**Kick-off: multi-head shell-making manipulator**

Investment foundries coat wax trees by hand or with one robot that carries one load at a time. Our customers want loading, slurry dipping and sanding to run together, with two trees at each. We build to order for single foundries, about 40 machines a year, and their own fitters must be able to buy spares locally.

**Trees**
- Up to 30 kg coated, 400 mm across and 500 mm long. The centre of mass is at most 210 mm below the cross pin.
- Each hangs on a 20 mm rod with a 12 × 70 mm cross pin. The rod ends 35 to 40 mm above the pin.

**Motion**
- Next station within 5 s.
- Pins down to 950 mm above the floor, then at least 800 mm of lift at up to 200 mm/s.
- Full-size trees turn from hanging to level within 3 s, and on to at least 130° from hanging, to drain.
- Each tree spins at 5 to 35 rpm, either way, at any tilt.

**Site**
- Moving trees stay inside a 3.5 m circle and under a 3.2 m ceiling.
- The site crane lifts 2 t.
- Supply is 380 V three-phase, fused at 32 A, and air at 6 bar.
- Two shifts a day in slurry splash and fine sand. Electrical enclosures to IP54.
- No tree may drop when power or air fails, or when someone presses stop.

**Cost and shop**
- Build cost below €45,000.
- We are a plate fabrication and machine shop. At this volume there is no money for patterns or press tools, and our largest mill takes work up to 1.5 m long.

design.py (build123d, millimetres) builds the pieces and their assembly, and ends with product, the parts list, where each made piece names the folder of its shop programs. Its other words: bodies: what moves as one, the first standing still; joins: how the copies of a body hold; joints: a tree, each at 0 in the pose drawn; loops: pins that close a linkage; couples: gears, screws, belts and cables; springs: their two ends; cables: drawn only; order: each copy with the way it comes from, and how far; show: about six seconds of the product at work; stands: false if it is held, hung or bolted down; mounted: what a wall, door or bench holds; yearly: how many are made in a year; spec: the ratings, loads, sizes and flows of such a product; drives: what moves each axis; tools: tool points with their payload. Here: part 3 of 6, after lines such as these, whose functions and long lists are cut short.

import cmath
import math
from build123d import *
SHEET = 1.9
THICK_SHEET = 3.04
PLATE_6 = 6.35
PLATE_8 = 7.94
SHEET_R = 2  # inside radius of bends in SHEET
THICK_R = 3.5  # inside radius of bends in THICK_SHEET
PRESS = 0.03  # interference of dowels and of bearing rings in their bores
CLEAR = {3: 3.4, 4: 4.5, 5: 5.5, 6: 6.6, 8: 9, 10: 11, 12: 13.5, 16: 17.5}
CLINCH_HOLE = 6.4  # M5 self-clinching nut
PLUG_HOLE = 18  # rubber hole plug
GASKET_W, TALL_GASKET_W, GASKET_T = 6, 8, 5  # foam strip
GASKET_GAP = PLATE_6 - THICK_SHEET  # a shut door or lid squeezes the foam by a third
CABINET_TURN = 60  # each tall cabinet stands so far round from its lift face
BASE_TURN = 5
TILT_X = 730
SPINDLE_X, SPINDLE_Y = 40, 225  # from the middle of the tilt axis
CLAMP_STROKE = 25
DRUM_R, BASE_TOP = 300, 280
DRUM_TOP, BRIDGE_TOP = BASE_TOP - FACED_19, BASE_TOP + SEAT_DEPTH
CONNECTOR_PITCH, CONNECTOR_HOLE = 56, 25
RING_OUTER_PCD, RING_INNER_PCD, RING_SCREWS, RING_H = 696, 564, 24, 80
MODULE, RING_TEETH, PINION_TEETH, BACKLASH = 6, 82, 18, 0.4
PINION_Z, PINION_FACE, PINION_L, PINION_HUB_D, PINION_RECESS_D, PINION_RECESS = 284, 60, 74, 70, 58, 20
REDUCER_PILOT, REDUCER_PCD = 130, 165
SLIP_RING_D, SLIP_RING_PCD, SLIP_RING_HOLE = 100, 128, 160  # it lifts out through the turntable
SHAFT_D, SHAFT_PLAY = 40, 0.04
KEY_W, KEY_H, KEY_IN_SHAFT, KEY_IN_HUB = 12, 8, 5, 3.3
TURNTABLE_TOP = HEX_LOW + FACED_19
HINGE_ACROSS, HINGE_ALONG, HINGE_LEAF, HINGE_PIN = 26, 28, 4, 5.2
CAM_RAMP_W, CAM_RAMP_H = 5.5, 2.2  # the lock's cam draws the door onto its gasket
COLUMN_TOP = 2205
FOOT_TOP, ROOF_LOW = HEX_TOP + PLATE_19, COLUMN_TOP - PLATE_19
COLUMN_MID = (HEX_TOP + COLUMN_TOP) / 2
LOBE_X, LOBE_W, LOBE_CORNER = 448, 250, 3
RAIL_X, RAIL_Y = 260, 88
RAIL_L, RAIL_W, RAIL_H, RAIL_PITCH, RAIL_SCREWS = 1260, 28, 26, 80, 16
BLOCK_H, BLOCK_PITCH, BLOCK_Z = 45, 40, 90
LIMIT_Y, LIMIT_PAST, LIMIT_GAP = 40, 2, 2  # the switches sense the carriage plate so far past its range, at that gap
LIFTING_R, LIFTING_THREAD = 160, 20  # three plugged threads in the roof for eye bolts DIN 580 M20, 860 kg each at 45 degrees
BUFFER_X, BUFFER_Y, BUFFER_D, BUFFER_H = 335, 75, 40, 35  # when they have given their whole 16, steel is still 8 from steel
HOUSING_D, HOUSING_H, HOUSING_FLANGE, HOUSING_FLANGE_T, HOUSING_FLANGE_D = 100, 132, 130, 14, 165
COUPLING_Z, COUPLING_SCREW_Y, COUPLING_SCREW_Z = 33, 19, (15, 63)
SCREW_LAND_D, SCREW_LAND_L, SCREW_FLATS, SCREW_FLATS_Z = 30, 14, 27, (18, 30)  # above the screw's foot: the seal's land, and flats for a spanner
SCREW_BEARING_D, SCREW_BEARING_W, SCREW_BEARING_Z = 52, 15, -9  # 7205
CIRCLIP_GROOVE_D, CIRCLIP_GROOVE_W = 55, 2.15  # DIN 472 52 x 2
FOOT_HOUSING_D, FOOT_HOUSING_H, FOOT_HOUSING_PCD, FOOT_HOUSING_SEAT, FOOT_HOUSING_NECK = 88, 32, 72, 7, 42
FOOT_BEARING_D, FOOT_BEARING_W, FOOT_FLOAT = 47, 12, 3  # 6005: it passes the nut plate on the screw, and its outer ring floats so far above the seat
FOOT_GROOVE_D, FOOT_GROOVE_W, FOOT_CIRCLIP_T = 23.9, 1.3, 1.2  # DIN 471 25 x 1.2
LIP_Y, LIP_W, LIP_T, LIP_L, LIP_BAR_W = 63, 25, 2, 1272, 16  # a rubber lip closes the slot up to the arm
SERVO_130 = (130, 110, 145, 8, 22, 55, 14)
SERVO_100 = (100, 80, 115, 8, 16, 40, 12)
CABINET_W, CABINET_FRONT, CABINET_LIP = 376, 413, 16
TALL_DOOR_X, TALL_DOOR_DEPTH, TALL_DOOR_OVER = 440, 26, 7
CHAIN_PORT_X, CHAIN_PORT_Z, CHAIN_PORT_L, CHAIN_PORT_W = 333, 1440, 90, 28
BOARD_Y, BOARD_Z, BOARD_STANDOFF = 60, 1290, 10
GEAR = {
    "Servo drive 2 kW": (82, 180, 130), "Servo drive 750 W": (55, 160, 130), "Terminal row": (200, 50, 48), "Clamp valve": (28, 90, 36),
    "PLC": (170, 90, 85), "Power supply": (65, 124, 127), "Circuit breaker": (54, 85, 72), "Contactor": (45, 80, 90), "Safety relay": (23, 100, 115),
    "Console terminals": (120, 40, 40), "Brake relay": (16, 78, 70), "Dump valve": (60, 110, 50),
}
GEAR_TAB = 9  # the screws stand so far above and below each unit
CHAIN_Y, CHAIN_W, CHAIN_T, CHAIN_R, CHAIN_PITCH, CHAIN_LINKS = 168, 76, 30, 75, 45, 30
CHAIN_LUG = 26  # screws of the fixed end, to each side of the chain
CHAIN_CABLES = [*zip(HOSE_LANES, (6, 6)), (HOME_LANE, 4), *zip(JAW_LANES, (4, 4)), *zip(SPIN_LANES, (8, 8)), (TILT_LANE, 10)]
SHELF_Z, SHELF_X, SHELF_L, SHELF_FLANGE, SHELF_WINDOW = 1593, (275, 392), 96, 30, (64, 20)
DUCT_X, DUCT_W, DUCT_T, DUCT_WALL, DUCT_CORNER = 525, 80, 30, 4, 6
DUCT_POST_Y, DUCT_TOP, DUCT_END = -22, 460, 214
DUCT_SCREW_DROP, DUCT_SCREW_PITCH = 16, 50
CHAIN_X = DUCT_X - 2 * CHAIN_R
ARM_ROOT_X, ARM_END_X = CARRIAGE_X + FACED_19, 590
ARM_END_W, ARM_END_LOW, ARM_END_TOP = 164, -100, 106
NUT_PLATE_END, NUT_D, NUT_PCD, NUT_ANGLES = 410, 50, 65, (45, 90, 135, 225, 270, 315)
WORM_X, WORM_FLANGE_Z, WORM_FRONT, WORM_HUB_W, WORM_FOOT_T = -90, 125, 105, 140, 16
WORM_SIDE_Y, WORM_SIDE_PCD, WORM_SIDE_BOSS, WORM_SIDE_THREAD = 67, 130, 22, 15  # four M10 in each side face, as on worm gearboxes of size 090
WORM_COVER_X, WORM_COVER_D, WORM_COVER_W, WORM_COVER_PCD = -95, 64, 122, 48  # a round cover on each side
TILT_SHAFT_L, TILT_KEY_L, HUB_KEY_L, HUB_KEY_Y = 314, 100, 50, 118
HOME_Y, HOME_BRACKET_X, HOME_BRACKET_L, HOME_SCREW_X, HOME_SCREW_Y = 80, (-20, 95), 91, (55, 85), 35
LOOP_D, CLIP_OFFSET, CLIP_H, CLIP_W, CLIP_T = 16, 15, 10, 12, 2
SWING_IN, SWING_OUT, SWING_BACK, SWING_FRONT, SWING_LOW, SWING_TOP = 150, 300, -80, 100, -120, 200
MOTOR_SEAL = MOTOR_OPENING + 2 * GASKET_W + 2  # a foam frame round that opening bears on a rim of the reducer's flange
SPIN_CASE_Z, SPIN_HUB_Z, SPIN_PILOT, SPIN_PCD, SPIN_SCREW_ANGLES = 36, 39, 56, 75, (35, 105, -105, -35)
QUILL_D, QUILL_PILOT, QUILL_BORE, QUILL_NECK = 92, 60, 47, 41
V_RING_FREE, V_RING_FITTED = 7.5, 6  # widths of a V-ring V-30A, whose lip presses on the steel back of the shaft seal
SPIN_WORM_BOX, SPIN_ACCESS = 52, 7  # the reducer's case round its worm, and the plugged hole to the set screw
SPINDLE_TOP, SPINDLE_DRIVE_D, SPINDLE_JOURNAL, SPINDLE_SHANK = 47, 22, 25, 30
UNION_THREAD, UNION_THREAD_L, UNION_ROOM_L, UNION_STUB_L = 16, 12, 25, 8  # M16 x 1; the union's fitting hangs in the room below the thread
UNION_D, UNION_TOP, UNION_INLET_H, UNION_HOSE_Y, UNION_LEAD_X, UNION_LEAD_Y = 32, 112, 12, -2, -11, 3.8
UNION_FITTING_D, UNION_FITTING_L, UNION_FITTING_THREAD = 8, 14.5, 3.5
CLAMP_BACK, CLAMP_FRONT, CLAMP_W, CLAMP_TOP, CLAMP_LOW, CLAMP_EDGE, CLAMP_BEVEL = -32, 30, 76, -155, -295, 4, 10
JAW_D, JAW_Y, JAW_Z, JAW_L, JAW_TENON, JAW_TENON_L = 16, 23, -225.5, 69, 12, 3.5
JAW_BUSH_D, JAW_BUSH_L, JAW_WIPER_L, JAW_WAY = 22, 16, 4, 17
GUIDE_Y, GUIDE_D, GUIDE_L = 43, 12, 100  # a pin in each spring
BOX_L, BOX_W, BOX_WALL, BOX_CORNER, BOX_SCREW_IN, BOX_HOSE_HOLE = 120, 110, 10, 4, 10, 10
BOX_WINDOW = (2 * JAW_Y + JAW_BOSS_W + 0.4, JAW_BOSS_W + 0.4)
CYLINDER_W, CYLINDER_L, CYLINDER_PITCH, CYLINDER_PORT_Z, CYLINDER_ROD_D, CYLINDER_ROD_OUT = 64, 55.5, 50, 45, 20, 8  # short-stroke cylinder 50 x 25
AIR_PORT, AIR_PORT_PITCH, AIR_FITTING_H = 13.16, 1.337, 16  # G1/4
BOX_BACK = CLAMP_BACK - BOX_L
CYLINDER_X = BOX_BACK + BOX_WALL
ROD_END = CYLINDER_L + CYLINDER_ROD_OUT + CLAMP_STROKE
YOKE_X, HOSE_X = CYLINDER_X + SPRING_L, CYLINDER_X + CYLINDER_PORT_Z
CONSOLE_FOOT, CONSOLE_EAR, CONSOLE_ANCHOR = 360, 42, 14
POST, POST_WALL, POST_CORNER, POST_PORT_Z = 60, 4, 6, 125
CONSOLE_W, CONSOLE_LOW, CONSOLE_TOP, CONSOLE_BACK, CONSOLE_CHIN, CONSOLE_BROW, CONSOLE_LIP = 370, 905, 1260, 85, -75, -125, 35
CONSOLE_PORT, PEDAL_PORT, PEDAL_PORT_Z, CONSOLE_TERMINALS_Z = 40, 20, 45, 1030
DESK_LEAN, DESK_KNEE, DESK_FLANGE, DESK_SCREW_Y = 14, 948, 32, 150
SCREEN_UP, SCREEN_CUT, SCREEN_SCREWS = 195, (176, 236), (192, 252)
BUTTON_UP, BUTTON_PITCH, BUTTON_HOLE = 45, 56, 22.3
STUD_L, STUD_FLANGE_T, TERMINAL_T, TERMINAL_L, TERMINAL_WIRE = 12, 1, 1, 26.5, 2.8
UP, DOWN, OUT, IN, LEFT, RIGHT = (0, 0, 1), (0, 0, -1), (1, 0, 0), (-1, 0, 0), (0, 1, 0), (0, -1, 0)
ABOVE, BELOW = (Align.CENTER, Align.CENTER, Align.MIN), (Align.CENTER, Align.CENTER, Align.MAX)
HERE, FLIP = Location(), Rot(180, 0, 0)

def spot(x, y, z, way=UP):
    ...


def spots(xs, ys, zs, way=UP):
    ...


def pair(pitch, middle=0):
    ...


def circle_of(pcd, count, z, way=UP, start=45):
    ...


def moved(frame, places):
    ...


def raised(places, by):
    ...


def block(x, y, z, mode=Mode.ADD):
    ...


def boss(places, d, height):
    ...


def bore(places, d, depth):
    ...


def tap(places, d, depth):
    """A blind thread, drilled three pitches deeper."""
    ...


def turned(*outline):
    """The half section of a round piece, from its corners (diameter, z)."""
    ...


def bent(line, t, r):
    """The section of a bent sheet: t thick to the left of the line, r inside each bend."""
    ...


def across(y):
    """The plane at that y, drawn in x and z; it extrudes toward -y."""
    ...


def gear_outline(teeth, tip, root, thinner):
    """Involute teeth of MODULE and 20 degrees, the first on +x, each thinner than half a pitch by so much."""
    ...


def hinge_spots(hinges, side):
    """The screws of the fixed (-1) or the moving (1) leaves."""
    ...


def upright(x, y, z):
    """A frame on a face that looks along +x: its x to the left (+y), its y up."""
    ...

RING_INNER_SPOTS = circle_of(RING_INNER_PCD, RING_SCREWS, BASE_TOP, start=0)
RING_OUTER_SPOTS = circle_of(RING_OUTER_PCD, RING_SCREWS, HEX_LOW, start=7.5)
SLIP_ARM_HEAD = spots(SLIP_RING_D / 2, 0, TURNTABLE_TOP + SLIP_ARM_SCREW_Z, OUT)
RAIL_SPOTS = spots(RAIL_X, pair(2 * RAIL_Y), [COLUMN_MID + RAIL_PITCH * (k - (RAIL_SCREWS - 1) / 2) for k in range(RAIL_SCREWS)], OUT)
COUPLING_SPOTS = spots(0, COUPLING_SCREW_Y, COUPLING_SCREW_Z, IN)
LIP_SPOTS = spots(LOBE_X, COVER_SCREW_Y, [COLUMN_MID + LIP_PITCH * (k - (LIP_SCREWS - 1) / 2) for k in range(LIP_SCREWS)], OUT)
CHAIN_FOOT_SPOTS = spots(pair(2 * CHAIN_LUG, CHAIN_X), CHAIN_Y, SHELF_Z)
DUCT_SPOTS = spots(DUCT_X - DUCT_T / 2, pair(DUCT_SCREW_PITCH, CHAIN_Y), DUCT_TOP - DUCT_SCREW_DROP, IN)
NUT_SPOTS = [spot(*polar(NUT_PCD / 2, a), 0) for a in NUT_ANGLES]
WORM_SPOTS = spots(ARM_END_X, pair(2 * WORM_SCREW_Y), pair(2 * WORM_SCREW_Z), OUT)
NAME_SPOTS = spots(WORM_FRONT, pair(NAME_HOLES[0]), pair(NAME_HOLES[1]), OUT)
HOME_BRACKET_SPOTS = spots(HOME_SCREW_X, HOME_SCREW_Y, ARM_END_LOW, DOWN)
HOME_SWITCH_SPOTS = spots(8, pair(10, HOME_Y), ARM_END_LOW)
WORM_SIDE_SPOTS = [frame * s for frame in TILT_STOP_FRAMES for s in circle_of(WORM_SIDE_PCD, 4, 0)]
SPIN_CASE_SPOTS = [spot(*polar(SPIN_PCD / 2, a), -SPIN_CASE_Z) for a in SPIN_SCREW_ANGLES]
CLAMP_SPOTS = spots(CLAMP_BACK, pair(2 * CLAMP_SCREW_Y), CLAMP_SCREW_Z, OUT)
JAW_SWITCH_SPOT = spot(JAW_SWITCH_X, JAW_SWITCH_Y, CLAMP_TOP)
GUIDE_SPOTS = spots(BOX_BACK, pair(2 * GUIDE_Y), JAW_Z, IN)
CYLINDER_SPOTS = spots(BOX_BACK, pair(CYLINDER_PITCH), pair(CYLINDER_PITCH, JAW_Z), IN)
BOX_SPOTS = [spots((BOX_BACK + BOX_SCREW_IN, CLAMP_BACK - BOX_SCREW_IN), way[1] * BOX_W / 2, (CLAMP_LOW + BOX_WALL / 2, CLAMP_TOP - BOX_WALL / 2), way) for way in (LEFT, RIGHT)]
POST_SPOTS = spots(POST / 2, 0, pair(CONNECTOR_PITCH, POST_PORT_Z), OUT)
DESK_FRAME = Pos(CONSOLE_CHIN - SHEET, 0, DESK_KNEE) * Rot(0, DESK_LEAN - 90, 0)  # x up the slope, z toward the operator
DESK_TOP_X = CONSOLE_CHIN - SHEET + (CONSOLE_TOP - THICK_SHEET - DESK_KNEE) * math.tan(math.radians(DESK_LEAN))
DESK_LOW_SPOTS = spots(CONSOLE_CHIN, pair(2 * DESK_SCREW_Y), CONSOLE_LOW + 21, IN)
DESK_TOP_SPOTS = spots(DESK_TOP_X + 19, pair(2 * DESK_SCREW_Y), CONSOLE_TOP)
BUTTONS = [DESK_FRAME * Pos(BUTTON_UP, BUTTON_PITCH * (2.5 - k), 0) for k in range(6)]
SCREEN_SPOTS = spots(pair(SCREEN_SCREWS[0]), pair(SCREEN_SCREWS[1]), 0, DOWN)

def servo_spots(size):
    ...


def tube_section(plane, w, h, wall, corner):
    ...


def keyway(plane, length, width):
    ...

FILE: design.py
BOX_MIDDLE = ((BOX_BACK + CLAMP_BACK) / 2, (CLAMP_LOW + CLAMP_TOP) / 2)


def make_cylinder_box():
    with BuildPart() as box:
        extrude(tube_section(Plane((BOX_MIDDLE[0], BOX_W / 2, BOX_MIDDLE[1]), x_dir=OUT, z_dir=RIGHT), BOX_L, CLAMP_TOP - CLAMP_LOW, BOX_WALL, BOX_CORNER), amount=BOX_W)
        with BuildSketch(Plane(upright(CLAMP_BACK, 0, JAW_Z))):  # for the body's boss
            SlotOverall(*BOX_WINDOW)
        extrude(amount=-BOX_WALL, mode=Mode.SUBTRACT)
        bore(CLAMP_SPOTS, 6, BOX_WALL)
        bore(CYLINDER_SPOTS, CLEAR[8], BOX_WALL)
        bore(GUIDE_SPOTS, GUIDE_D - PRESS, BOX_WALL)
        bore([spot(HOSE_X, 0, CLAMP_TOP)], BOX_HOSE_HOLE, BOX_WALL)
        bore([JAW_SWITCH_SPOT], 12, BOX_WALL)  # M12 x 1
        tap(BOX_SPOTS[0] + BOX_SPOTS[1], 4, 10)
    return box.part


def make_box_cover():
    with BuildPart() as cover:
        with BuildSketch(across(BOX_W / 2 + SHEET)):
            with Locations(BOX_MIDDLE):
                RectangleRounded(BOX_L, CLAMP_TOP - CLAMP_LOW, BOX_CORNER)
        extrude(amount=SHEET)
        bore(raised(BOX_SPOTS[0], SHEET), CLEAR[4], SHEET)
    return cover.part


# Console

def make_console_foot():
    with BuildPart() as foot:
        with BuildSketch():
            Rectangle(CONSOLE_FOOT + CONSOLE_EAR / 2, CONSOLE_FOOT + CONSOLE_EAR / 2)
            with GridLocations(CONSOLE_FOOT, CONSOLE_FOOT, 2, 2):
                Circle(CONSOLE_EAR)
                Circle(CONSOLE_ANCHOR / 2, mode=Mode.SUBTRACT)
        extrude(amount=PLATE_8)
    return foot.part


def make_console_post():
    with BuildPart() as post:
        extrude(tube_section(Plane.XY.offset(PLATE_8), POST, POST, POST_WALL, POST_CORNER), amount=CONSOLE_LOW - PLATE_8)
        bore([spot(POST / 2, 0, POST_PORT_Z, OUT)], CONNECTOR_HOLE, POST_WALL)
        bore([spot(POST / 2, 0, PEDAL_PORT_Z, OUT)], PEDAL_PORT, POST_WALL)
        bore(POST_SPOTS, 4, POST_WALL)
    return post.part


def make_console_shell():
    line = [(CONSOLE_CHIN, CONSOLE_LOW + CONSOLE_LIP), (CONSOLE_CHIN, CONSOLE_LOW), (CONSOLE_BACK, CONSOLE_LOW), (CONSOLE_BACK, CONSOLE_TOP), (CONSOLE_BROW, CONSOLE_TOP)]
    with BuildPart() as shell:
        with BuildSketch(across(CONSOLE_W / 2 - SHEET)):
            add(bent(line, THICK_SHEET, THICK_R))
        extrude(amount=CONSOLE_W - 2 * SHEET)
        bore([spot(0, 0, CONSOLE_LOW, DOWN)], CONSOLE_PORT, THICK_SHEET)
        bore(DESK_LOW_SPOTS, CLINCH_HOLE, THICK_SHEET)
        bore(DESK_TOP_SPOTS, CLEAR[5], THICK_SHEET)
    return shell.part


def make_console_side():
    with BuildPart() as side:
        with BuildSketch(across(SHEET / 2)) as outline:
            Polygon((CONSOLE_CHIN - SHEET, CONSOLE_LOW), (CONSOLE_BACK, CONSOLE_LOW), (CONSOLE_BACK, CONSOLE_TOP), (CONSOLE_BROW, CONSOLE_TOP), align=None)
            fillet(outline.vertices(), THICK_SHEET + THICK_R)
        extrude(amount=SHEET)
    return side.part


def make_console_desk():
    front, top, width = CONSOLE_CHIN - SHEET, CONSOLE_TOP - THICK_SHEET, CONSOLE_W - 2 * SHEET - 2
    with BuildPart() as desk:
        with BuildSketch(across(width / 2)):
            add(bent([(DESK_TOP_X + DESK_FLANGE, top), (DESK_TOP_X, top), (front, DESK_KNEE), (front, CONSOLE_LOW + 8)], SHEET, SHEET_R))
        extrude(amount=width)
        with BuildSketch(Plane(DESK_FRAME * Pos(SCREEN_UP, 0, 0))):
            RectangleRounded(*SCREEN_CUT, 3)
        extrude(amount=-SHEET, mode=Mode.SUBTRACT)
        bore(moved(DESK_FRAME * Pos(SCREEN_UP, 0, -SHEET), SCREEN_SPOTS), CLEAR[4], SHEET)
        bore(BUTTONS, BUTTON_HOLE, SHEET)
        bore(raised(DESK_LOW_SPOTS, SHEET), CLEAR[5], SHEET)
        bore(raised(DESK_TOP_SPOTS, -THICK_SHEET), CLINCH_HOLE, SHEET)
    return desk.part


# Standard parts

def make_cap_screw(d, length):
    head, key = {3: (5.5, 2.5), 4: (7, 3), 5: (8.5, 4), 6: (10, 5), 8: (13, 6), 10: (16, 8), 12: (18, 10), 16: (24, 14)}[d]
    with BuildPart() as screw:
        revolve(turned((0, -length), (d - 1, -length), (d, 0.5 - length), (d, 0), (head, 0), (head, 0.9 * d), (head - 0.2 * d, d), (0, d)), Axis.Z)
        with BuildSketch(Plane.XY.offset(d)):
            RegularPolygon(key / 2, 6, major_radius=False)
        extrude(amount=-0.55 * d, mode=Mode.SUBTRACT)
    return screw.part


def make_button_screw(d, length):
    head, key = {4: (7.6, 2.5), 5: (9.5, 3), 6: (10.5, 4), 8: (14, 5)}[d]
    with BuildPart() as screw:
        revolve(turned((0, -length), (d - 1, -length), (d, 0.5 - length), (d, 0), (head, 0), (head, 0.1 * d), (0.8 * head, 0.37 * d), (0.5 * head, 0.55 * d), (0, 0.55 * d)), Axis.Z)
        with BuildSketch(Plane.XY.offset(0.55 * d)):
            RegularPolygon(key / 2, 6, major_radius=False)
        extrude(amount=-0.35 * d, mode=Mode.SUBTRACT)
    return screw.part


def make_hex_bolt(d, length, flats, height):
    with BuildPart() as bolt:
        with BuildSketch():
            RegularPolygon(flats / 2, 6, major_radius=False)
        extrude(amount=height)
        revolve(turned((0, -length), (d - 1, -length), (d, 0.5 - length), (d, 0), (0, 0)), Axis.Z)
    return bolt.part


def make_set_screw(d, length):
    with BuildPart() as screw:
        revolve(turned((0, -length), (0.7 * d, -length), (d, 0.15 * d - length), (d, 0), (0, 0)), Axis.Z)
        with BuildSketch():
            RegularPolygon(d / 4, 6, major_radius=False)
        extrude(amount=-2, mode=Mode.SUBTRACT)
    return screw.part


def make_nut(d, flats, height):
    with BuildPart() as nut:
        with BuildSketch():
            RegularPolygon(flats / 2, 6, major_radius=False)
            Circle(d / 2, mode=Mode.SUBTRACT)
        extrude(amount=height)
    return nut.part


def make_sleeve(inside, outside, length):
    with BuildPart() as sleeve:
        revolve(turned((inside, 0), (outside, 0), (outside, length), (inside, length)), Axis.Z)
    return sleeve.part


def make_clinch_nut():
    with BuildPart() as nut:
        revolve(turned((5, -0.9), (CLINCH_HOLE, -0.9), (CLINCH_HOLE, 0), (8.7, 0), (8.7, 2), (5, 2)), Axis.Z)
    return nut.part


def make_board_standoff():
    with BuildPart() as standoff:
        with BuildSketch():
            RegularPolygon(2.75, 6, major_radius=False)
        extrude(amount=BOARD_STANDOFF)
        Cylinder(1.5, 6, align=BELOW)
        bore([spot(0, 0, BOARD_STANDOFF)], 3, 7)
    return standoff.part


def make_locknut(d, outside, height):
    with BuildPart() as nut:
        revolve(turned((d, 0), (outside - 6, 0), (outside, 2), (outside, height), (d, height)), Axis.Z)
        with PolarLocations(outside / 2, 4):
            Box(4, 5, 2 * height, mode=Mode.SUBTRACT)
    return nut.part


def make_pin(d, length):
    with BuildPart() as pin:
        Cylinder(d / 2, length, align=ABOVE)
        chamfer(pin.edges().filter_by(GeomType.CIRCLE), 0.8)
    return pin.part


def make_key(width, height, length):
    with BuildPart() as key:
        with BuildSketch():
            SlotOverall(length, width)
        extrude(amount=height)
        chamfer(key.faces().sort_by(Axis.Z)[0].edges() + key.faces().sort_by(Axis.Z)[-1].edges(), 0.5)
    return key.part


def make_circlip():
    with BuildPart() as clip:
        with BuildSketch():
            Circle(CIRCLIP_GROOVE_D / 2)
            with Locations((1, 0)):
                Circle(23.2, mode=Mode.SUBTRACT)
            with Locations((25, 0)):
                Rectangle(10, 12, mode=Mode.SUBTRACT)
        extrude(amount=2)
    return clip.part


def make_shaft_circlip():
    with BuildPart() as clip:
        with BuildSketch():
            with Locations((-0.7, 0)):
                Circle(FOOT_GROOVE_D / 2 + 2.3)
            with Locations((14.5, 0)):  # the lugs
                RectangleRounded(7, 13, 2)
            Circle(FOOT_GROOVE_D / 2, mode=Mode.SUBTRACT)
            Rectangle(20, 2, align=(Align.MIN, Align.CENTER), mode=Mode.SUBTRACT)
        extrude(amount=FOOT_CIRCLIP_T)
    return clip.part


def make_loop_clip():
    with BuildPart() as clip:
        block((-CLIP_W / 2, CLIP_OFFSET), pair(CLIP_W), (0, CLIP_T))
        boss([spot(CLIP_OFFSET, -CLIP_W / 2, CLIP_H, LEFT)], LOOP_D + 3, CLIP_W)
        bore([spot(CLIP_OFFSET, CLIP_W / 2, CLIP_H, LEFT)], LOOP_D, CLIP_W)
        bore([spot(0, 0, CLIP_T)], CLEAR[5], CLIP_T)
    return clip.part

def make_cable_bush(hole, length=5):
    with BuildPart() as bush:
        revolve(turned((hole - 4, -length), (hole, -length), (hole, 0), (hole + 4, 0), (hole + 4, 1), (hole + 2, 2), (hole - 2, 2), (hole - 4, 1)), Axis.Z)
    return bush.part


def make_edge_guard(length, width):
    with BuildPart() as guard:
        with BuildSketch():
            SlotOverall(length + 6, width + 6)
        extrude(amount=2)
        with BuildSketch():
            SlotOverall(length, width)
        extrude(amount=-5)
        with BuildSketch():
            SlotOverall(length - 4, width - 4)
        extrude(amount=5, both=True, mode=Mode.SUBTRACT)
    return guard.part


def make_grommet(length, width, cables, shank=5):
    """Fills a round or oval hole and grips each cable: its place along x, and its diameter."""
    with BuildPart() as grommet:
        for rim, height in ((6, 2), (0, -shank)):
            with BuildSketch():
                if length > width:
                    SlotOverall(length + rim, width + rim)
                else:
                    Circle((width + rim) / 2)
            extrude(amount=height)
        for x, d in cables:
            bore([spot(x, 0, 2)], d, shank + 2)
    return grommet.part


def make_chain_grommet():
    cables = [(Vector(CHAIN_X, lane).rotate(Axis.Z, -CABINET_TURN).X - CHAIN_PORT_X, d) for lane, d in CHAIN_CABLES]
    return make_grommet(CHAIN_PORT_L, CHAIN_PORT_W, cables)


def make_weld_stud():
    with BuildPart() as stud:
        revolve(turned((0, 0), (7.5, 0), (7.5, STUD_FLANGE_T), (6, STUD_FLANGE_T), (6, STUD_L - 0.6), (4.8, STUD_L), (0, STUD_L)), Axis.Z)
    return stud.part


def make_flange_nut():
    with BuildPart() as nut:
        add(make_nut(6, 10, 6))
        revolve(turned((6, 0), (14.2, 0), (14.2, 1.1), (10, 2), (6, 2)), Axis.Z)
    return nut.part


def make_ring_terminal():
    with BuildPart() as terminal:
        with BuildSketch():
            Circle(6)
            Rectangle(14, 4.8, align=(Align.MIN, Align.CENTER))
            Circle(3.2, mode=Mode.SUBTRACT)
        extrude(amount=TERMINAL_T)
        boss([spot(TERMINAL_L, 0, TERMINAL_WIRE, IN)], 6.7, 13.5)
    return terminal.part


def make_hole_plug(hole):
    with BuildPart() as plug:
        revolve(turned((0, -5), (hole - 1, -5), (hole + 0.5, -4), (hole + 0.5, 0), (hole + 3, 0), (hole + 1, 1.5), (0, 1.5)), Axis.Z)
    return plug.part


def make_lifting_plug():
    with BuildPart() as plug:
        revolve(turned((0, -12), (LIFTING_THREAD - 2, -12), (LIFTING_THREAD, -11), (LIFTING_THREAD, 0), (26, 0), (26, 2), (24, 3), (0, 3)), Axis.Z)
        block(pair(18), pair(2.5), (1, 3), Mode.SUBTRACT)
    return plug.part


def make_duct_plug():
    with BuildPart() as plug:
        with BuildSketch():
            RectangleRounded(DUCT_T, DUCT_W, DUCT_CORNER)
        extrude(amount=4)
        extrude(tube_section(Plane.XY, DUCT_T - 2 * DUCT_WALL, DUCT_W - 2 * DUCT_WALL, 1.5, DUCT_CORNER - DUCT_WALL), amount=-10)
    return plug.part


def make_buffer():
    """A hollow barrel, which folds outward under load."""
    with BuildPart() as buffer:
        Cylinder(BUFFER_D / 2, BUFFER_H, align=ABOVE)
        fillet(buffer.edges().filter_by(GeomType.CIRCLE), 4)
        bore([spot(0, 0, BUFFER_H)], BUFFER_D / 2, BUFFER_H - 8)
        Cylinder(4, 18, align=BELOW)
    return buffer.part


def make_gasket(length, height, strip=GASKET_W):
    """A foam strip laid all round, as thick as it is sold."""
    with BuildPart() as gasket:
        with BuildSketch():
            RectangleRounded(length, height, 2)
            Rectangle(length - 2 * strip, height - 2 * strip, mode=Mode.SUBTRACT)
        extrude(amount=GASKET_T)
    return gasket.part


def make_cover_lip():
    with BuildPart() as lip:
        block((LOBE_X - LIP_T, LOBE_X), (LIP_Y, LIP_Y + LIP_W), pair(LIP_L, COLUMN_MID))
        bore(LIP_SPOTS, CLEAR[4], LIP_T)
    return lip.part


def make_wiper():
    """As sold: the lip is narrower than the jaw."""
    with BuildPart() as wiper:
        revolve(turned((JAW_D - 1, 0), (JAW_D + 1, 0), (JAW_D + 3, 2), (JAW_D + 3, 0), (JAW_BUSH_D, 0), (JAW_BUSH_D, JAW_WIPER_L), (JAW_D + 1, JAW_WIPER_L)), Axis.Z)
    return wiper.part


def grease_nipple(place):
    boss([place], 7, 4)
    boss([place], 4, 8)
    with Locations(place * Pos(0, 0, 9)):
        Sphere(3.2)


def break_rims(ring, d, size=0.6):
    chamfer([e for e in ring.edges().filter_by(GeomType.CIRCLE) if abs(2 * e.radius - d) < 0.01], size)


def make_ball_bearing_inner():
    with BuildPart() as ring:
        revolve(turned((25, 0), (33.6, 0), (33.6, 4), (43, 5), (43, 10), (33.6, 11), (33.6, SCREW_BEARING_W), (25, SCREW_BEARING_W)), Axis.Z)
        break_rims(ring, 25)
    return ring.part


def make_ball_bearing_outer():
    with BuildPart() as ring:
        revolve(turned((43.1, 0), (SCREW_BEARING_D, 0), (SCREW_BEARING_D, SCREW_BEARING_W), (43.1, SCREW_BEARING_W)), Axis.Z)
        break_rims(ring, SCREW_BEARING_D)
    return ring.part


FOOT_BALLS = [(39.5, 3), (42.5, 5), (42.5, 7), (39.5, 9)]


def make_foot_bearing_inner():
    with BuildPart() as ring:
        revolve(turned((25, 0), (32, 0), (32, 3), *FOOT_BALLS, (32, 9), (32, FOOT_BEARING_W), (25, FOOT_BEARING_W)), Axis.Z)
        break_rims(ring, 25)
    return ring.part


def make_foot_bearing_outer():
    with BuildPart() as ring:
        revolve(turned((39.6, 0), (FOOT_BEARING_D, 0), (FOOT_BEARING_D, FOOT_BEARING_W), (39.6, FOOT_BEARING_W), *[(d + 0.1, z) for d, z in FOOT_BALLS[::-1]]), Axis.Z)
        break_rims(ring, FOOT_BEARING_D)
    return ring.part


def taper_track(d, outside, width, z):
    """The diameter of a taper roller bearing's outer raceway, z from the back of its cup."""
    return d + 0.58 * (outside - d) + 0.28 * (outside - d) * z / width


def make_taper_cup(d, outside, width):
    cup = 0.77 * width
    with BuildPart() as ring:
        revolve(turned((taper_track(d, outside, width, 0), 0), (outside, 0), (outside, cup), (taper_track(d, outside, width, cup), cup)), Axis.Z)
        break_rims(ring, outside)
    return ring.part


def make_taper_cone(d, outside, width):
    low, high, rib = 0.12 * width, 0.8 * width, d + 0.45 * (outside - d)
    with BuildPart() as ring:
        revolve(turned((d, 0), (d + 0.25 * (outside - d), 0), (taper_track(d, outside, width, low) - 0.1, low), (taper_track(d, outside, width, high) - 0.1, high), (rib, 0.85 * width), (rib, width), (d, width)), Axis.Z)
        break_rims(ring, d)
    return ring.part


def make_shaft_seal(d, bore_d, width, oversize=0.3):
    """As sold: the lip is narrower than its shaft, the jacket wider than its bore."""
    lip, outside = d - 2.4, bore_d + oversize
    with BuildPart() as seal:
        revolve(turned((d + 3, 0), (outside, 0), (outside, width), (outside - 4, width), (outside - 4, 2), (d + 5, 2), (d + 4, width - 0.5), (lip, 0.72 * width)), Axis.Z)
    return seal.part


def make_v_ring():
    """As sold: the lip stands higher than it does when fitted."""
    with BuildPart() as ring:
        revolve(turned((SPINDLE_SHANK - 1, 0), (38, 0), (38, 3.5), (34, 4), (40, V_RING_FREE - 0.4), (39, V_RING_FREE), (SPINDLE_SHANK - 1, 4.5)), Axis.Z)
    return ring.part


# Slew units

RING_TRACK = [(628, 25), (644, 32), (644, 48), (628, 55)]


def make_slewing_ring_inner():
    with BuildPart() as ring:
        revolve(turned((RING_TEETH * MODULE - 1.6 * MODULE, 0), (628, 0), *RING_TRACK, (628, 70), (528, 70), (528, 60), (RING_TEETH * MODULE - 1.6 * MODULE, 60)), Axis.Z)
        extrude(gear_outline(RING_TEETH, MODULE * (RING_TEETH / 2 + 1.25), MODULE * (RING_TEETH / 2 - 0.9), -BACKLASH).rotate(Axis.Z, 90 - BASE_TURN), amount=60, dir=UP, mode=Mode.SUBTRACT)
        tops = moved(Pos(0, 0, 70 - BASE_TOP), RING_INNER_SPOTS)
        bore(tops, CLEAR[16], 70)
        bore(tops, 26, 18)
    return ring.part


def make_slewing_ring_outer():
    with BuildPart() as ring:
        revolve(turned((628.2, 10), (728, 10), (732, 12), (732, RING_H - 2), (728, RING_H), (628.2, RING_H), *[(d + 0.2, z + 0.1 * (1 if z > 40 else -1)) for d, z in RING_TRACK[::-1]]), Axis.Z)
        bore(moved(Pos(0, 0, -BASE_TOP), RING_OUTER_SPOTS), 16, 30)
        with Locations(*[Rot(0, 0, a) * spot(365.5, 0, 35, OUT) for a in (30, 120, 210, 300)]):  # grease nipples
            Cylinder(5.5, 6, align=ABOVE)
            Cylinder(3.2, 15, align=ABOVE)
    return ring.part


REDUCER_H = 200


def make_planetary_case():
    with BuildPart() as case:
        with BuildSketch():
            RectangleRounded(142, 142, 12)
        extrude(amount=15)
        revolve(turned((0, -15), (REDUCER_PILOT - 2, -15), (REDUCER_PILOT, -14), (REDUCER_PILOT, 0), (140, 0), (140, 150), (110, 150), (110, REDUCER_H), (0, REDUCER_H)), Axis.Z)
        with BuildSketch(Plane.XY.offset(REDUCER_H)):
            RectangleRounded(130, 130, 10, rotation=45)
        extrude(amount=-24)
        revolve(turned((0, -15), (50.1, -15), (50.1, 40), (116, 40), (116, 135), (50.1, 135), (50.1, REDUCER_H - 6), (SERVO_130[1], REDUCER_H - 6), (SERVO_130[1], REDUCER_H), (0, REDUCER_H)), Axis.Z, mode=Mode.SUBTRACT)
        bore(circle_of(REDUCER_PCD, 4, 15), CLEAR[10], 15)
        bore(circle_of(SERVO_130[2], 4, REDUCER_H, start=0), 8, 20)
        bore(raised([Pos(0, 0, REDUCER_H) * Rot(0, 0, 45) * set_screw_seat(SERVO_130)], 60), 9, 60)
    return case.part


REDUCER_SHOULDER = PINION_Z + PINION_L - TURNTABLE_TOP
REDUCER_END = PINION_Z + PINION_RECESS + 1 - TURNTABLE_TOP


def make_planetary_output():
    with BuildPart() as carrier:
        revolve(turned((0, REDUCER_END), (SHAFT_D - 2, REDUCER_END), (SHAFT_D, REDUCER_END + 1), (SHAFT_D, REDUCER_SHOULDER), (50, REDUCER_SHOULDER), (50, 40.1), (114, 40.1), (114, 130), (25, 130), (25, 85), (0, 85)), Axis.Z)
        extrude(keyway(Plane(upright(SHAFT_D / 2, 0, (REDUCER_END + REDUCER_SHOULDER) / 2)), HUB_KEY_L, KEY_W), amount=-KEY_IN_SHAFT, mode=Mode.SUBTRACT)
        bore([spot(0, 0, REDUCER_END, DOWN)], 12, 28)
    return carrier.part


def motor_key(size, z, play=0):
    """The key that comes in a motor's shaft, or with some play its way in a hub; the motor's face lies at z."""
    shaft, out = size[4:6]
    width = 6 if shaft > 17 else 5
    return (-shaft / 2 - 0.4 * width - 3 * play, 0), pair(width + play / 2), (z - out + 3 - 30 * play, z - 14 + 140 * play)


def set_screw_seat(size):
    """Where the set screw of a reducer's input hub bears on the motor's shaft, in the motor's frame."""
    return spot(size[4] / 2, 0, -size[5] / 2, OUT)


def make_planetary_input():
    with BuildPart() as sun:
        revolve(turned((0, 88), (24, 88), (24, 136), (50, 136), (50, REDUCER_H - 12), (SERVO_130[4], REDUCER_H - 12), (SERVO_130[4], REDUCER_H - 57), (0, REDUCER_H - 57)), Axis.Z)
        block(*motor_key(SERVO_130, REDUCER_H, 0.1), Mode.SUBTRACT)
        bore(raised([Pos(0, 0, REDUCER_H) * set_screw_seat(SERVO_130)], 20), 6, 22)
    return sun.part


SLIP_RING_TOP = 240


def make_slip_ring_core():
    with BuildPart() as core:
        revolve(turned((0, 0), (150, 0), (150, 10), (60, 10), (60, 24), (50, 24), (50, 40), (70, 40), (70, 200), (0, 200)), Axis.Z)
        bore(circle_of(SLIP_RING_PCD, 4, 10), CLEAR[8], 10)
    return core.part


def make_slip_ring_housing():
    with BuildPart() as housing:
        revolve(turned((50.1, 24), (SLIP_RING_D, 24), (SLIP_RING_D, SLIP_RING_TOP - 4), (SLIP_RING_D - 8, SLIP_RING_TOP), (0, SLIP_RING_TOP), (0, 202), (74, 202), (74, 39.9), (50.1, 39.9)), Axis.Z)
        for z in range(55, 190, 30):  # brushes, sprung onto the five power rings
            block((-40, -34.97), pair(8), pair(12, z))
        bore(moved(Pos(0, 0, -BRIDGE_TOP), SLIP_ARM_HEAD), 6, 11)
    return housing.part


# Servo motors: the flange's face on z = 0, the shaft downward

def make_servo(size, side, length, cap, plugs, round_cap=False):
    flange, spigot, pcd, screw, shaft, _, thick = size
    with BuildPart() as case:
        with BuildSketch():
            RectangleRounded(flange, flange, 8)
        extrude(amount=thick)
        Cylinder(spigot / 2, 3 if flange == 100 else 5, align=BELOW)
        for low, high, width, cut in ((thick, length - cap, side, 16), (length - cap, length, side + 4, 14))[: 1 if round_cap else 2]:
            with BuildSketch(Plane.XY.offset(low)) as section:
                Rectangle(width, width)
                Rectangle(pcd - cut, pcd - cut, rotation=45, mode=Mode.INTERSECT)
                fillet(section.vertices(), 5)
            extrude(amount=high - low)
        if round_cap:
            Cylinder(side / 2 - 3, length, align=ABOVE)
        fillet(case.faces().sort_by(Axis.Z)[-1].outer_wire().edges(), 4)
        with BuildSketch(Plane.XY.offset(thick + 6)):  # grooves of the extruded case
            with PolarLocations(side / 2, 4):
                with GridLocations(0, 0.36 * side, 1, 2):
                    Rectangle(3, 3)
        extrude(amount=length - cap - thick - 12, mode=Mode.SUBTRACT)
        for z, d in plugs:
            boss([spot(6 - side / 2, 0, z, IN)], d, 32)
            boss([spot(-side / 2 - 12, 0, z, IN)], d + 4, 10)
        revolve(turned((0, -6), (shaft + 8.1, -6), (shaft + 8.1, 25), (0.55 * side + 1, 25), (0.55 * side + 1, 0.6 * length), (shaft + 0.1, 0.6 * length), (shaft + 0.1, length - 14), (0, length - 14)), Axis.Z, mode=Mode.SUBTRACT)
        bore(raised(servo_spots(size), thick), CLEAR[screw], thick)
    return case.part


def make_rotor(size, side, length):
    shaft, out = size[4:6]
    with BuildPart() as rotor:
        revolve(turned((0, -out), (shaft - 1, -out), (shaft, 0.5 - out), (shaft, -3), (shaft + 8, -3), (shaft + 8, 25.1), (0.55 * side, 25.1), (0.55 * side, 0.6 * length - 0.1), (shaft, 0.6 * length - 0.1), (shaft, length - 16), (0, length - 16)), Axis.Z)
        block(*motor_key(size, 0))
    return rotor.part


LIFT_MOTOR, SLEW_MOTOR, TILT_MOTOR, SPIN_MOTOR = (SERVO_130, 116, 342), (SERVO_130, 116, 250), (SERVO_130, 116, 235), (SERVO_100, 92, 168)
LIFT_PLUGS, SLEW_PLUGS, TILT_PLUGS = ((318, 20), (205, 28)), ((226, 20), (150, 28)), ((217, 20),)
SPIN_SOCKET, SPIN_PLUG_L = spot(-SPIN_MOTOR[1] / 2 - 3, 0, 100, IN), 20  # the socket stays within the flange's outline


def make_tilt_motor():
    side = TILT_MOTOR[1]
    with BuildPart() as case:
        add(make_servo(*TILT_MOTOR, 32, TILT_PLUGS, True))
        for z in range(40, 180, 16):  # cross ribs on the front
            block(pair(side), (side / 2 - 1, side / 2), pair(6, z), Mode.SUBTRACT)
    return case.part


def make_spin_motor():
    with BuildPart() as case:
        add(make_servo(*SPIN_MOTOR, 46, (), True))
        boss(raised([SPIN_SOCKET], -6), 16, 6)
        bore([SPIN_SOCKET], 12, 8)
    return case.part


def make_spin_plug():
    with BuildPart() as plug:
        revolve(turned((0, -8), (11, -8), (12, -7.5), (12, 0), (16, 0), (16, 12), (11, SPIN_PLUG_L), (0, SPIN_PLUG_L)), Axis.Z)
    return plug.part


# Lift units

def rail_section(play):
    w, n = RAIL_W / 2 + play, 10.25 + play
    half = [(-play, w), (11.7, w), (15, n), (17.7, n), (20.8, w), (24.7 + play, w), (RAIL_H + play, w - 1.3)]
    with BuildSketch() as section:
        Polygon(*[(x, -y) for x, y in half], *half[::-1], align=None)
    return section.sketch


def make_rail():
    with BuildPart() as rail:
        extrude(rail_section(0), amount=RAIL_L / 2, both=True)
        tops = moved(Pos(RAIL_H - RAIL_X, RAIL_Y, -COLUMN_MID), RAIL_SPOTS[:RAIL_SCREWS])
        bore(tops, CLEAR[8], RAIL_H)
        bore(tops, 14, 12)
    return rail.part


RAIL_BLOCK_THREADS = spots(BLOCK_H, pair(BLOCK_PITCH), pair(BLOCK_PITCH), OUT)


def make_rail_block():
    with BuildPart() as carriage:
        block((6, BLOCK_H), pair(60), pair(70))
        block((6, BLOCK_H - 2), pair(58), pair(97.4))
        extrude(rail_section(0.15), amount=50, both=True, mode=Mode.SUBTRACT)
        bore(RAIL_BLOCK_THREADS, 8, 10)
        grease_nipple(spot(37, 0, 97.4 / 2))
    return carriage.part


SCREW_TOP = COLUMN_TOP + SCREW_BEARING_Z
SCREW_LOW = FOOT_TOP + FOOT_HOUSING_SEAT + FOOT_FLOAT + FOOT_BEARING_W


def make_ball_screw():
    top, low = SCREW_TOP, SCREW_LOW
    groove = [(25, -FOOT_GROOVE_W), (FOOT_GROOVE_D, -FOOT_GROOVE_W), (FOOT_GROOVE_D, 0), (25, 0)]
    foot = [(0, low - 18), (24, low - 18), (25, low - 17), *[(d, low - FOOT_BEARING_W + z) for d, z in groove], (25, low), (SCREW_LAND_D - 1, low), (SCREW_LAND_D, low + 1.5), (SCREW_LAND_D, low + SCREW_LAND_L), (32, low + SCREW_LAND_L + 1)]
    with BuildPart() as screw:
        revolve(turned(*foot, (32, top - 1), (30, top), (25, top), (25, top + 39), (24, top + 40), (20, top + 40), (20, top + 75), (19, top + 76), (0, top + 76)), Axis.Z)
        for side in (-1, 1):
            block(pair(32), (side * SCREW_FLATS / 2, side * 20), [low + z for z in SCREW_FLATS_Z], Mode.SUBTRACT)
    return screw.part


def make_ball_nut():
    with BuildPart() as nut:
        Cylinder(40, 12, align=ABOVE)
        Box(62, 80, 24, mode=Mode.INTERSECT)
        Cylinder(NUT_D / 2, 78, align=BELOW)
        bore([spot(0, 0, 12)], 32.4, 90)
        bore(raised(NUT_SPOTS, 12), CLEAR[8], 12)
        grease_nipple(spot(24.5, 0, 12))
    return nut.part


def make_coupling():
    with BuildPart() as coupling:
        revolve(turned((20, 0), (55, 0), (55, 30), (51, 30), (51, 48), (55, 48), (55, 78), (22, 78), (22, 42), (27, 42), (27, 36), (20, 36)), Axis.Z)
        for low in (0, 50):  # the slit of each clamping hub
            block(pair(2), (0, 30), (low, low + 28), Mode.SUBTRACT)
        block(*motor_key(SERVO_130, HOUSING_H - COUPLING_Z, 0.1), Mode.SUBTRACT)
        bore(raised(COUPLING_SPOTS, 30), 11, 22)
        bore(raised(COUPLING_SPOTS, 8), CLEAR[6], 8)
        bore(COUPLING_SPOTS, 6, 16)
    return coupling.part


LIMIT_L = BLOCK_H - LIMIT_GAP


def make_limit_switch():
    with BuildPart() as switch:
        revolve(turned((0, -26), (8, -26), (8, -20), (12, -20), (12, LIMIT_L), (0, LIMIT_L)), Axis.Z)
    return switch.part


CHAIN_BEND = 2 * math.degrees(math.asin(CHAIN_PITCH / 2 / CHAIN_R))  # the most that one link turns against the next


def chain_pins(height):
    """The pins of a cable chain as x + z j: it rises from the shelf, arches over, and comes down on the duct of a carriage at that height."""
    first, end = complex(CHAIN_X, SHELF_Z + CHAIN_PITCH / 2), height + DUCT_TOP + CHAIN_PITCH / 2
    rise = (CHAIN_LINKS * CHAIN_PITCH - math.pi * CHAIN_R + end - first.imag) / 2

    def on_path(s):
        turn = min(max(s - rise, 0) / CHAIN_R, math.pi)
        return first + CHAIN_R * (1 - cmath.exp(-1j * turn)) + 1j * (min(s, rise) - max(s - rise - math.pi * CHAIN_R, 0))

    for _ in range(4):
        pins, s = [first], 0
        for _ in range(CHAIN_LINKS):
            for _ in range(6):
                s += CHAIN_PITCH - abs(on_path(s) - pins[-1])
            pins.append(on_path(s))
        rise += (end - pins[-1].imag) / 2
    return pins


def chain_slopes(height):
    pins = chain_pins(height)
    return [math.degrees(cmath.phase(b - a)) for a, b in zip(pins, pins[1:])]


def chain_bends(height):
    slopes = chain_slopes(height)
    return [a - b for a, b in zip([90] + slopes, slopes)]


def link_frame(pin, slope):
    """x from this pin to the next, y along the pins."""
    return Pos(pin.real, CHAIN_Y, pin.imag) * Rot(0, -slope, 0)


def half_link(side, outer):
    """One side plate, from a pin to the middle of its link: the outer half has the eye, the inner one the pin."""
    edge, middle = CHAIN_W / 2, CHAIN_PITCH / 2
    with BuildPart() as plate:
        with BuildSketch(across(side * (edge - (1.15 if outer else 3.85)))):
            Circle(CHAIN_T / 2)
            Rectangle(middle, CHAIN_T, align=(Align.MIN, Align.CENTER))
            if outer:
                Circle(5.2, mode=Mode.SUBTRACT)
        extrude(amount=1.15, both=True)
        block((CHAIN_T / 2 + 0.5, middle), (side * (edge - 5), side * edge), pair(CHAIN_T))
        if not outer:
            boss([spot(0, side * (edge - 4), 0, (0, side, 0))], 10, 3.5)
    return plate.part


def make_chain_link():
    with BuildPart() as link:
        for z in pair(CHAIN_T - 5):  # cross bars
            block(pair(14, CHAIN_PITCH / 2), pair(CHAIN_W - 8), pair(3, z))
            block(pair(24, CHAIN_PITCH / 2), pair(CHAIN_W - 12), pair(3, z))
        for side in (-1, 1):
            add(half_link(side, False))
            add(Pos(CHAIN_PITCH, 0, 0) * Rot(0, 180, 0) * half_link(side, True))
    return link.part


def make_chain_foot():
    with BuildPart() as foot:
        for side in (-1, 1):
            block((CHAIN_X + side * 11, CHAIN_X + side * (CHAIN_LUG + 7)), pair(CHAIN_W, CHAIN_Y), (SHELF_Z, SHELF_Z + 4))
            add(link_frame(complex(CHAIN_X, SHELF_Z + CHAIN_PITCH / 2), -90) * half_link(side, True))
        bore(raised(CHAIN_FOOT_SPOTS, 4), CLEAR[4], 4)
    return foot.part


def make_chain_head():
    back = DUCT_X - DUCT_T / 2
    with BuildPart() as head:
        block((back - 4, back), pair(CHAIN_W, CHAIN_Y), (DUCT_TOP - DUCT_SCREW_DROP - 9, DUCT_TOP + 7))
        for side in (-1, 1):
            add(link_frame(complex(DUCT_X, DUCT_TOP + CHAIN_PITCH / 2), -90) * half_link(side, False))
        bore(raised(DUCT_SPOTS, 4), CLEAR[4], 4)
    return head.part


# Head units

ALONG_TILT = Rot(-90, 0, 0)  # lays z along +y
TILT_BEARING, TILT_SEAL = (60, 95, 23), (60, 85, 8)
TILT_MOTOR_FRAME = Pos(WORM_X, 0, WORM_FLANGE_Z) * Rot(0, 0, -90)
TILT_PLUG = TILT_MOTOR_FRAME * spot(50, 0, -SERVO_130[5] / 2, OUT)


def make_tilt_reducer_case():
    back = ARM_END_X - TILT_X
    with BuildPart() as case:
        boss([spot(0, -50, 0, LEFT)], 190, 100)
        boss([spot(0, -WORM_SIDE_Y, 0, LEFT)], 128, 2 * WORM_SIDE_Y)
        boss(moved(ALONG_TILT, circle_of(WORM_SIDE_PCD, 4, -WORM_SIDE_Y)), WORM_SIDE_BOSS, 2 * WORM_SIDE_Y)
        block((40, WORM_FRONT), pair(120), pair(-2 * ARM_END_LOW))
        block((back, -45), pair(100), (ARM_END_LOW, WORM_FLANGE_Z - 14))
        block((back, back + WORM_FOOT_T), pair(ARM_END_W - 4), pair(-2 * ARM_END_LOW))
        block(pair(134, WORM_X), pair(134), (WORM_FLANGE_Z - 14, WORM_FLANGE_Z))
        for z in range(-54, 55, 18):  # cooling ribs
            block((back + WORM_FOOT_T, -68), pair(116), pair(5, z))
        boss([spot(WORM_COVER_X, -WORM_COVER_W / 2, 0, LEFT)], WORM_COVER_D, WORM_COVER_W)
        boss(moved(Pos(WORM_COVER_X, 0, 0) * ALONG_TILT, circle_of(WORM_COVER_PCD, 4, -WORM_COVER_W / 2 - 4)), 9, WORM_COVER_W + 8)  # the covers' screws
        for z in pair(110):  # pockets between the front ribs
            block((62, WORM_FRONT + 1), pair(76), pair(64, z), Mode.SUBTRACT)
        inside = [(60.2, -WORM_SIDE_Y), (85, -WORM_SIDE_Y), (85, -58), (83, -58), (83, -55), (95, -55), (95, -30), (154, -30)]
        with Locations(ALONG_TILT):
            add(revolve(turned((0, -WORM_SIDE_Y), *inside[1:], *[(d, -z) for d, z in inside[:0:-1]], (0, WORM_SIDE_Y)), Axis.Z, mode=Mode.PRIVATE), mode=Mode.SUBTRACT)
        bore([TILT_MOTOR_FRAME], SERVO_130[1], 6)
        bore([TILT_MOTOR_FRAME], 40.1, 210)
        bore(moved(TILT_MOTOR_FRAME, servo_spots(SERVO_130)), 8, 14)
        bore(moved(Pos(WORM_FOOT_T - TILT_X, 0, 0), WORM_SPOTS), CLEAR[10], WORM_FOOT_T)
        bore([TILT_PLUG], PLUG_HOLE, 40)
        bore(NAME_SPOTS, 5, 16)
        bore(HOME_BRACKET_SPOTS, 6, 12)
        bore(WORM_SIDE_SPOTS, 10, WORM_SIDE_THREAD)
    return case.part


def make_worm(d, hub, size, length):
    """Bored and keyed for the motor's shaft; the motor's face lies on z = 0."""
    shaft, out = size[4:6]
    with BuildPart() as worm:
        revolve(turned((0, -length), (hub, -length), (hub, 12 - length), (d, 12 - length), (d, -out - 6), (hub, -out - 6), (hub, -10), (shaft, -10), (shaft, -out - 2), (0, -out - 2)), Axis.Z)
        block(*motor_key(size, 0, 0.1), Mode.SUBTRACT)
        bore(raised([set_screw_seat(size)], 20), 6 if shaft > 17 else 5, 22)
    return worm.part


def make_worm_wheel(d, face, hub, width, shaft, key, depth):
    """On its hollow output shaft; depth is that of the keyway."""
    half = [(shaft, width / 2), (hub, width / 2), (hub, 0.8 * face), (hub + 10, 0.8 * face), (hub + 10, face / 2), (d, face / 2)]
    with BuildPart() as wheel:
        revolve(turned(*[(a, -z) for a, z in half], *half[::-1]), Axis.Z)
        break_rims(wheel, shaft, 0.4)
        block((0, shaft / 2 + depth), pair(key), pair(width), Mode.SUBTRACT)
    return wheel.part


SPIN_INPUT = Location(Plane((-SPINDLE_X, SWING_OUT - SPINDLE_Y, 0), x_dir=OUT, z_dir=LEFT))
SPIN_ACCESS_SPOT = SPIN_INPUT * spot(SPIN_WORM_BOX / 2, 0, -SERVO_100[5] / 2, OUT)


def make_spin_reducer_case():
    face = SWING_OUT - SPINDLE_Y
    with BuildPart() as case:
        Cylinder(QUILL_D / 2, 2 * SPIN_CASE_Z)
        Cylinder(SPIN_PILOT / 2, 2 * SPIN_CASE_Z + 5)
        block(pair(SPIN_WORM_BOX, -SPINDLE_X), (-42, face), pair(SPIN_WORM_BOX))
        block(pair(SERVO_100[0], -SPINDLE_X), (face - 12, face), pair(SERVO_100[0]))
        block(pair(MOTOR_SEAL + 2, -SPINDLE_X), (face - 12, face - SHEET - GASKET_GAP), pair(MOTOR_SEAL + 2))
        Cylinder(31, 34, mode=Mode.SUBTRACT)
        Cylinder(17.55, 2 * SPIN_HUB_Z, mode=Mode.SUBTRACT)
        Cylinder(23, 38.6, mode=Mode.SUBTRACT)  # its own bearings hold the hub lengthwise
        bore([SPIN_INPUT], SERVO_100[1], 6)
        bore([SPIN_INPUT], 26.1, 112)
        bore([SPIN_ACCESS_SPOT], SPIN_ACCESS, SPIN_WORM_BOX / 2)
        bore(moved(SPIN_INPUT, servo_spots(SERVO_100)), 8, 12)
        bore(raised(SPIN_CASE_SPOTS, 2 * SPIN_CASE_Z), CLEAR[8], 2 * SPIN_CASE_Z)
    return case.part


UNION_ARM = raised(SPIN_CASE_SPOTS, 2 * SPIN_CASE_Z)[0]
UNION_PORT = spot(0, UNION_HOSE_Y, SPINDLE_TOP - UNION_STUB_L, DOWN)
UNION_ROTOR_TOP = UNION_TOP - 20


def make_union_rotor():
    """The air leaves the end of its stub by a port M5, the lead of its slip rings beside it."""
    low = SPINDLE_TOP - UNION_STUB_L
    with BuildPart() as rotor:
        with BuildSketch(Plane.XY.offset(SPINDLE_TOP)):
            RegularPolygon(11, 6, major_radius=False)
        extrude(amount=8)
        boss([spot(0, 0, low)], UNION_THREAD, UNION_ROTOR_TOP - low)
        bore([UNION_PORT], 5, 5)
        bore([UNION_PORT], 3, UNION_ROTOR_TOP - low)
        bore([spot(0, UNION_LEAD_Y, low, DOWN)], 3, 10)
    return rotor.part


def make_union_stator():
    low, inlet = spot(0, 0, SPINDLE_TOP + 9, DOWN), spot(0, 0, UNION_TOP + UNION_INLET_H)
    with BuildPart() as stator:
        boss([spot(0, 0, UNION_TOP, DOWN)], UNION_D, UNION_TOP - low.position.Z)
        boss([spot(0, 0, UNION_TOP)], 12, UNION_INLET_H)
        with Locations(Rot(0, 0, SPIN_SCREW_ANGLES[0])):  # torque arm
            block((12, 26), pair(16), (SPINDLE_TOP + 12, SPINDLE_TOP + 15))
            block((23, 26), pair(16), (SPIN_CASE_Z + 3, SPINDLE_TOP + 15))
            block((23, 46), pair(16), (SPIN_CASE_Z + 3, SPIN_CASE_Z + 6))
        boss([UNION_ARM], 16, 3)
        bore(raised([UNION_ARM], 6), CLEAR[8], 6)
        bore([low], UNION_THREAD + 0.1, UNION_ROTOR_TOP + 0.1 - low.position.Z)
        bore([spot(0, 0, UNION_ROTOR_TOP, DOWN)], 8, 4)  # the chamber over the rotor
        bore([inlet], 4, UNION_TOP + UNION_INLET_H - UNION_ROTOR_TOP)
        bore([inlet], 6, UNION_INLET_H)
        bore([spot(UNION_LEAD_X, 0, UNION_TOP)], 4, 6)
    return stator.part


def make_union_fitting():
    """Round, with a hexagon socket inside."""
    thread, length = UNION_FITTING_THREAD, UNION_FITTING_L
    with BuildPart() as fitting:
        revolve(turned((2.5, -thread), (5, -thread), (5, 0), (UNION_FITTING_D, 0), (UNION_FITTING_D, length), (4, length), (4, 2), (2.5, 2)), Axis.Z)
    return fitting.part


def make_home_switch():
    with BuildPart() as switch:
        block((-14, 22), pair(18, HOME_Y), (ARM_END_LOW, ARM_END_LOW + 18))
        bore(raised(HOME_SWITCH_SPOTS, 18), CLEAR[3], 18)
        bore(raised(HOME_SWITCH_SPOTS, 18), 6, 3)
    return switch.part


CYLINDER_FRAME = Location(Plane((CYLINDER_X, 0, JAW_Z), x_dir=UP, z_dir=OUT))
CYLINDER_PORT = spot(CYLINDER_W / 2, 0, CYLINDER_PORT_Z, OUT)
CYLINDER_THREADS = spots(pair(CYLINDER_PITCH), pair(CYLINDER_PITCH), 0, DOWN)
PISTON_Z, PISTON_T = 10, 10  # drawn back, the piston lies on the cap


def make_cylinder():
    front = PISTON_Z + CLAMP_STROKE + PISTON_T
    with BuildPart() as cylinder:
        with BuildSketch():
            RectangleRounded(CYLINDER_W, CYLINDER_W, 6.5)
            with GridLocations(0, CYLINDER_W - 2.5, 1, 2):  # grooves for sensors
                Rectangle(5.2, 4, mode=Mode.SUBTRACT)
        extrude(amount=CYLINDER_L)
        revolve(turned((0, PISTON_Z), (50, PISTON_Z), (50, front), (CYLINDER_ROD_D + 0.1, front), (CYLINDER_ROD_D + 0.1, CYLINDER_L), (0, CYLINDER_L)), Axis.Z, mode=Mode.SUBTRACT)
        bore(CYLINDER_THREADS, 6.8, CYLINDER_L)
        bore(CYLINDER_THREADS, 8, 17)
        bore([CYLINDER_PORT], AIR_PORT, 6.8)
    return cylinder.part


def make_cylinder_rod():
    back, front = pair(PISTON_T, PISTON_Z + CLAMP_STROKE + PISTON_T / 2)
    with BuildPart() as rod:
        revolve(turned((0, back), (49.9, back), (49.9, front), (CYLINDER_ROD_D, front), (CYLINDER_ROD_D, ROD_END), (0, ROD_END)), Axis.Z)
        bore([spot(0, 0, ROD_END)], 10, 18)
    return rod.part


def make_air_fitting():
    with BuildPart() as fitting:
        Cylinder(AIR_PORT / 2, 6, align=BELOW)
        with BuildSketch():
            RegularPolygon(8.5, 6, major_radius=False)
        extrude(amount=6)
        Cylinder(5, AIR_FITTING_H, align=ABOVE)
        bore([spot(0, 0, AIR_FITTING_H)], 4, AIR_FITTING_H + 6)
    return fitting.part


# Door fittings: the door's face on z = 0

def make_hinge_leaf(side):
    with BuildPart() as leaf:
        with BuildSketch():
            with Locations((side * 11, 0)):
                RectangleRounded(21, 48, 3)
        extrude(amount=HINGE_LEAF)
        boss([spot(0, -24, HINGE_PIN, LEFT)], 10, 48)
        for y in pair(32.4) if side > 0 else (0,):
            block(pair(11), pair(16.8, y), (0, 11), Mode.SUBTRACT)
        if side > 0:
            bore([spot(0, 10, HINGE_PIN, LEFT)], 4.1, 20)
        else:
            boss([spot(0, -10, HINGE_PIN, LEFT)], 4, 20)
        bore(raised(hinge_spots([HERE], side), HINGE_LEAF), CLEAR[5], HINGE_LEAF)
    return leaf.part


LOW_LOCK_L, TALL_LOCK_L = PLATE_6 + THICK_SHEET, TALL_DOOR_X - CABINET_FRONT + SHEET


def make_lock(width, height, corner, barrel):
    with BuildPart() as lock:
        with BuildSketch():
            RectangleRounded(width, height, corner)
        extrude(amount=6)
        chamfer(lock.edges().group_by(Axis.Z)[-1], 1.5)
        boss([spot(0, 19 - height / 2, 6)], 18, 3)  # key cylinder
        block(pair(2), pair(9, 19 - height / 2), (5, 9), Mode.SUBTRACT)
        Cylinder(11, barrel - 0.2, align=BELOW)
        bore([spot(0, 0, 6)], 14.1, barrel + 6)
    return lock.part

def make_lock_handle(width, height, barrel):
    with BuildPart() as handle:
        with BuildSketch(Plane.XY.offset(6.1)):
            with Locations((0, 13)):
                RectangleRounded(width - 14, height - 40, 5)
        extrude(amount=4)
        boss([spot(0, 0, -barrel)], 14, barrel + 7)
        block(pair(8), pair(8), (-barrel - 2.8, -barrel))
        bore([spot(0, 0, -barrel - 2.8, DOWN)], 5, 9)
    return handle.part


def make_lock_cam():
    with BuildPart() as cam:
        with BuildSketch():
            with Locations((11, 0)):
                SlotOverall(42, 20)
        extrude(amount=-3)
        top = cam.faces().sort_by(Axis.Z)[-1]
        chamfer(top.edges(), CAM_RAMP_W, CAM_RAMP_H, reference=top)
        Cylinder(10, 3, align=BELOW)
        block(pair(8.1), pair(8.1), (-3, 0), Mode.SUBTRACT)
    return cam.part


# Switchgear and air: the mounting face on z = 0

def make_switchgear(name, hole=CLEAR[4]):
    width, height, depth = GEAR[name]
    with BuildPart() as unit:
        block(pair(min(width, 40)), pair(height + 4 * GEAR_TAB - 4), (0, 2))
        block(pair(width), pair(height), (0, 0.7 * depth))
        block(pair(width), pair(0.6 * height), (0, depth))
        if "drive" in name:  # heat sink, display and plugs
            block((-width / 2, width / 2 - 8), pair(height), (0, depth - 8))
            for z in range(12, 80, 10):
                block((width / 2 - 16, width / 2), pair(height), (z, z + 5), Mode.SUBTRACT)
            block(pair(width - 20), (0.12 * height, 0.25 * height), (depth - 2, depth), Mode.SUBTRACT)
        else:  # terminal screws
            count = max(int(width // 15), 1)
            bore(spots([15 * (k - (count - 1) / 2) for k in range(count)], pair(0.8 * height), 0.7 * depth), 6, 5)
        bore(spots(0, pair(height + 2 * GEAR_TAB), 2), hole, 2)
    return unit.part
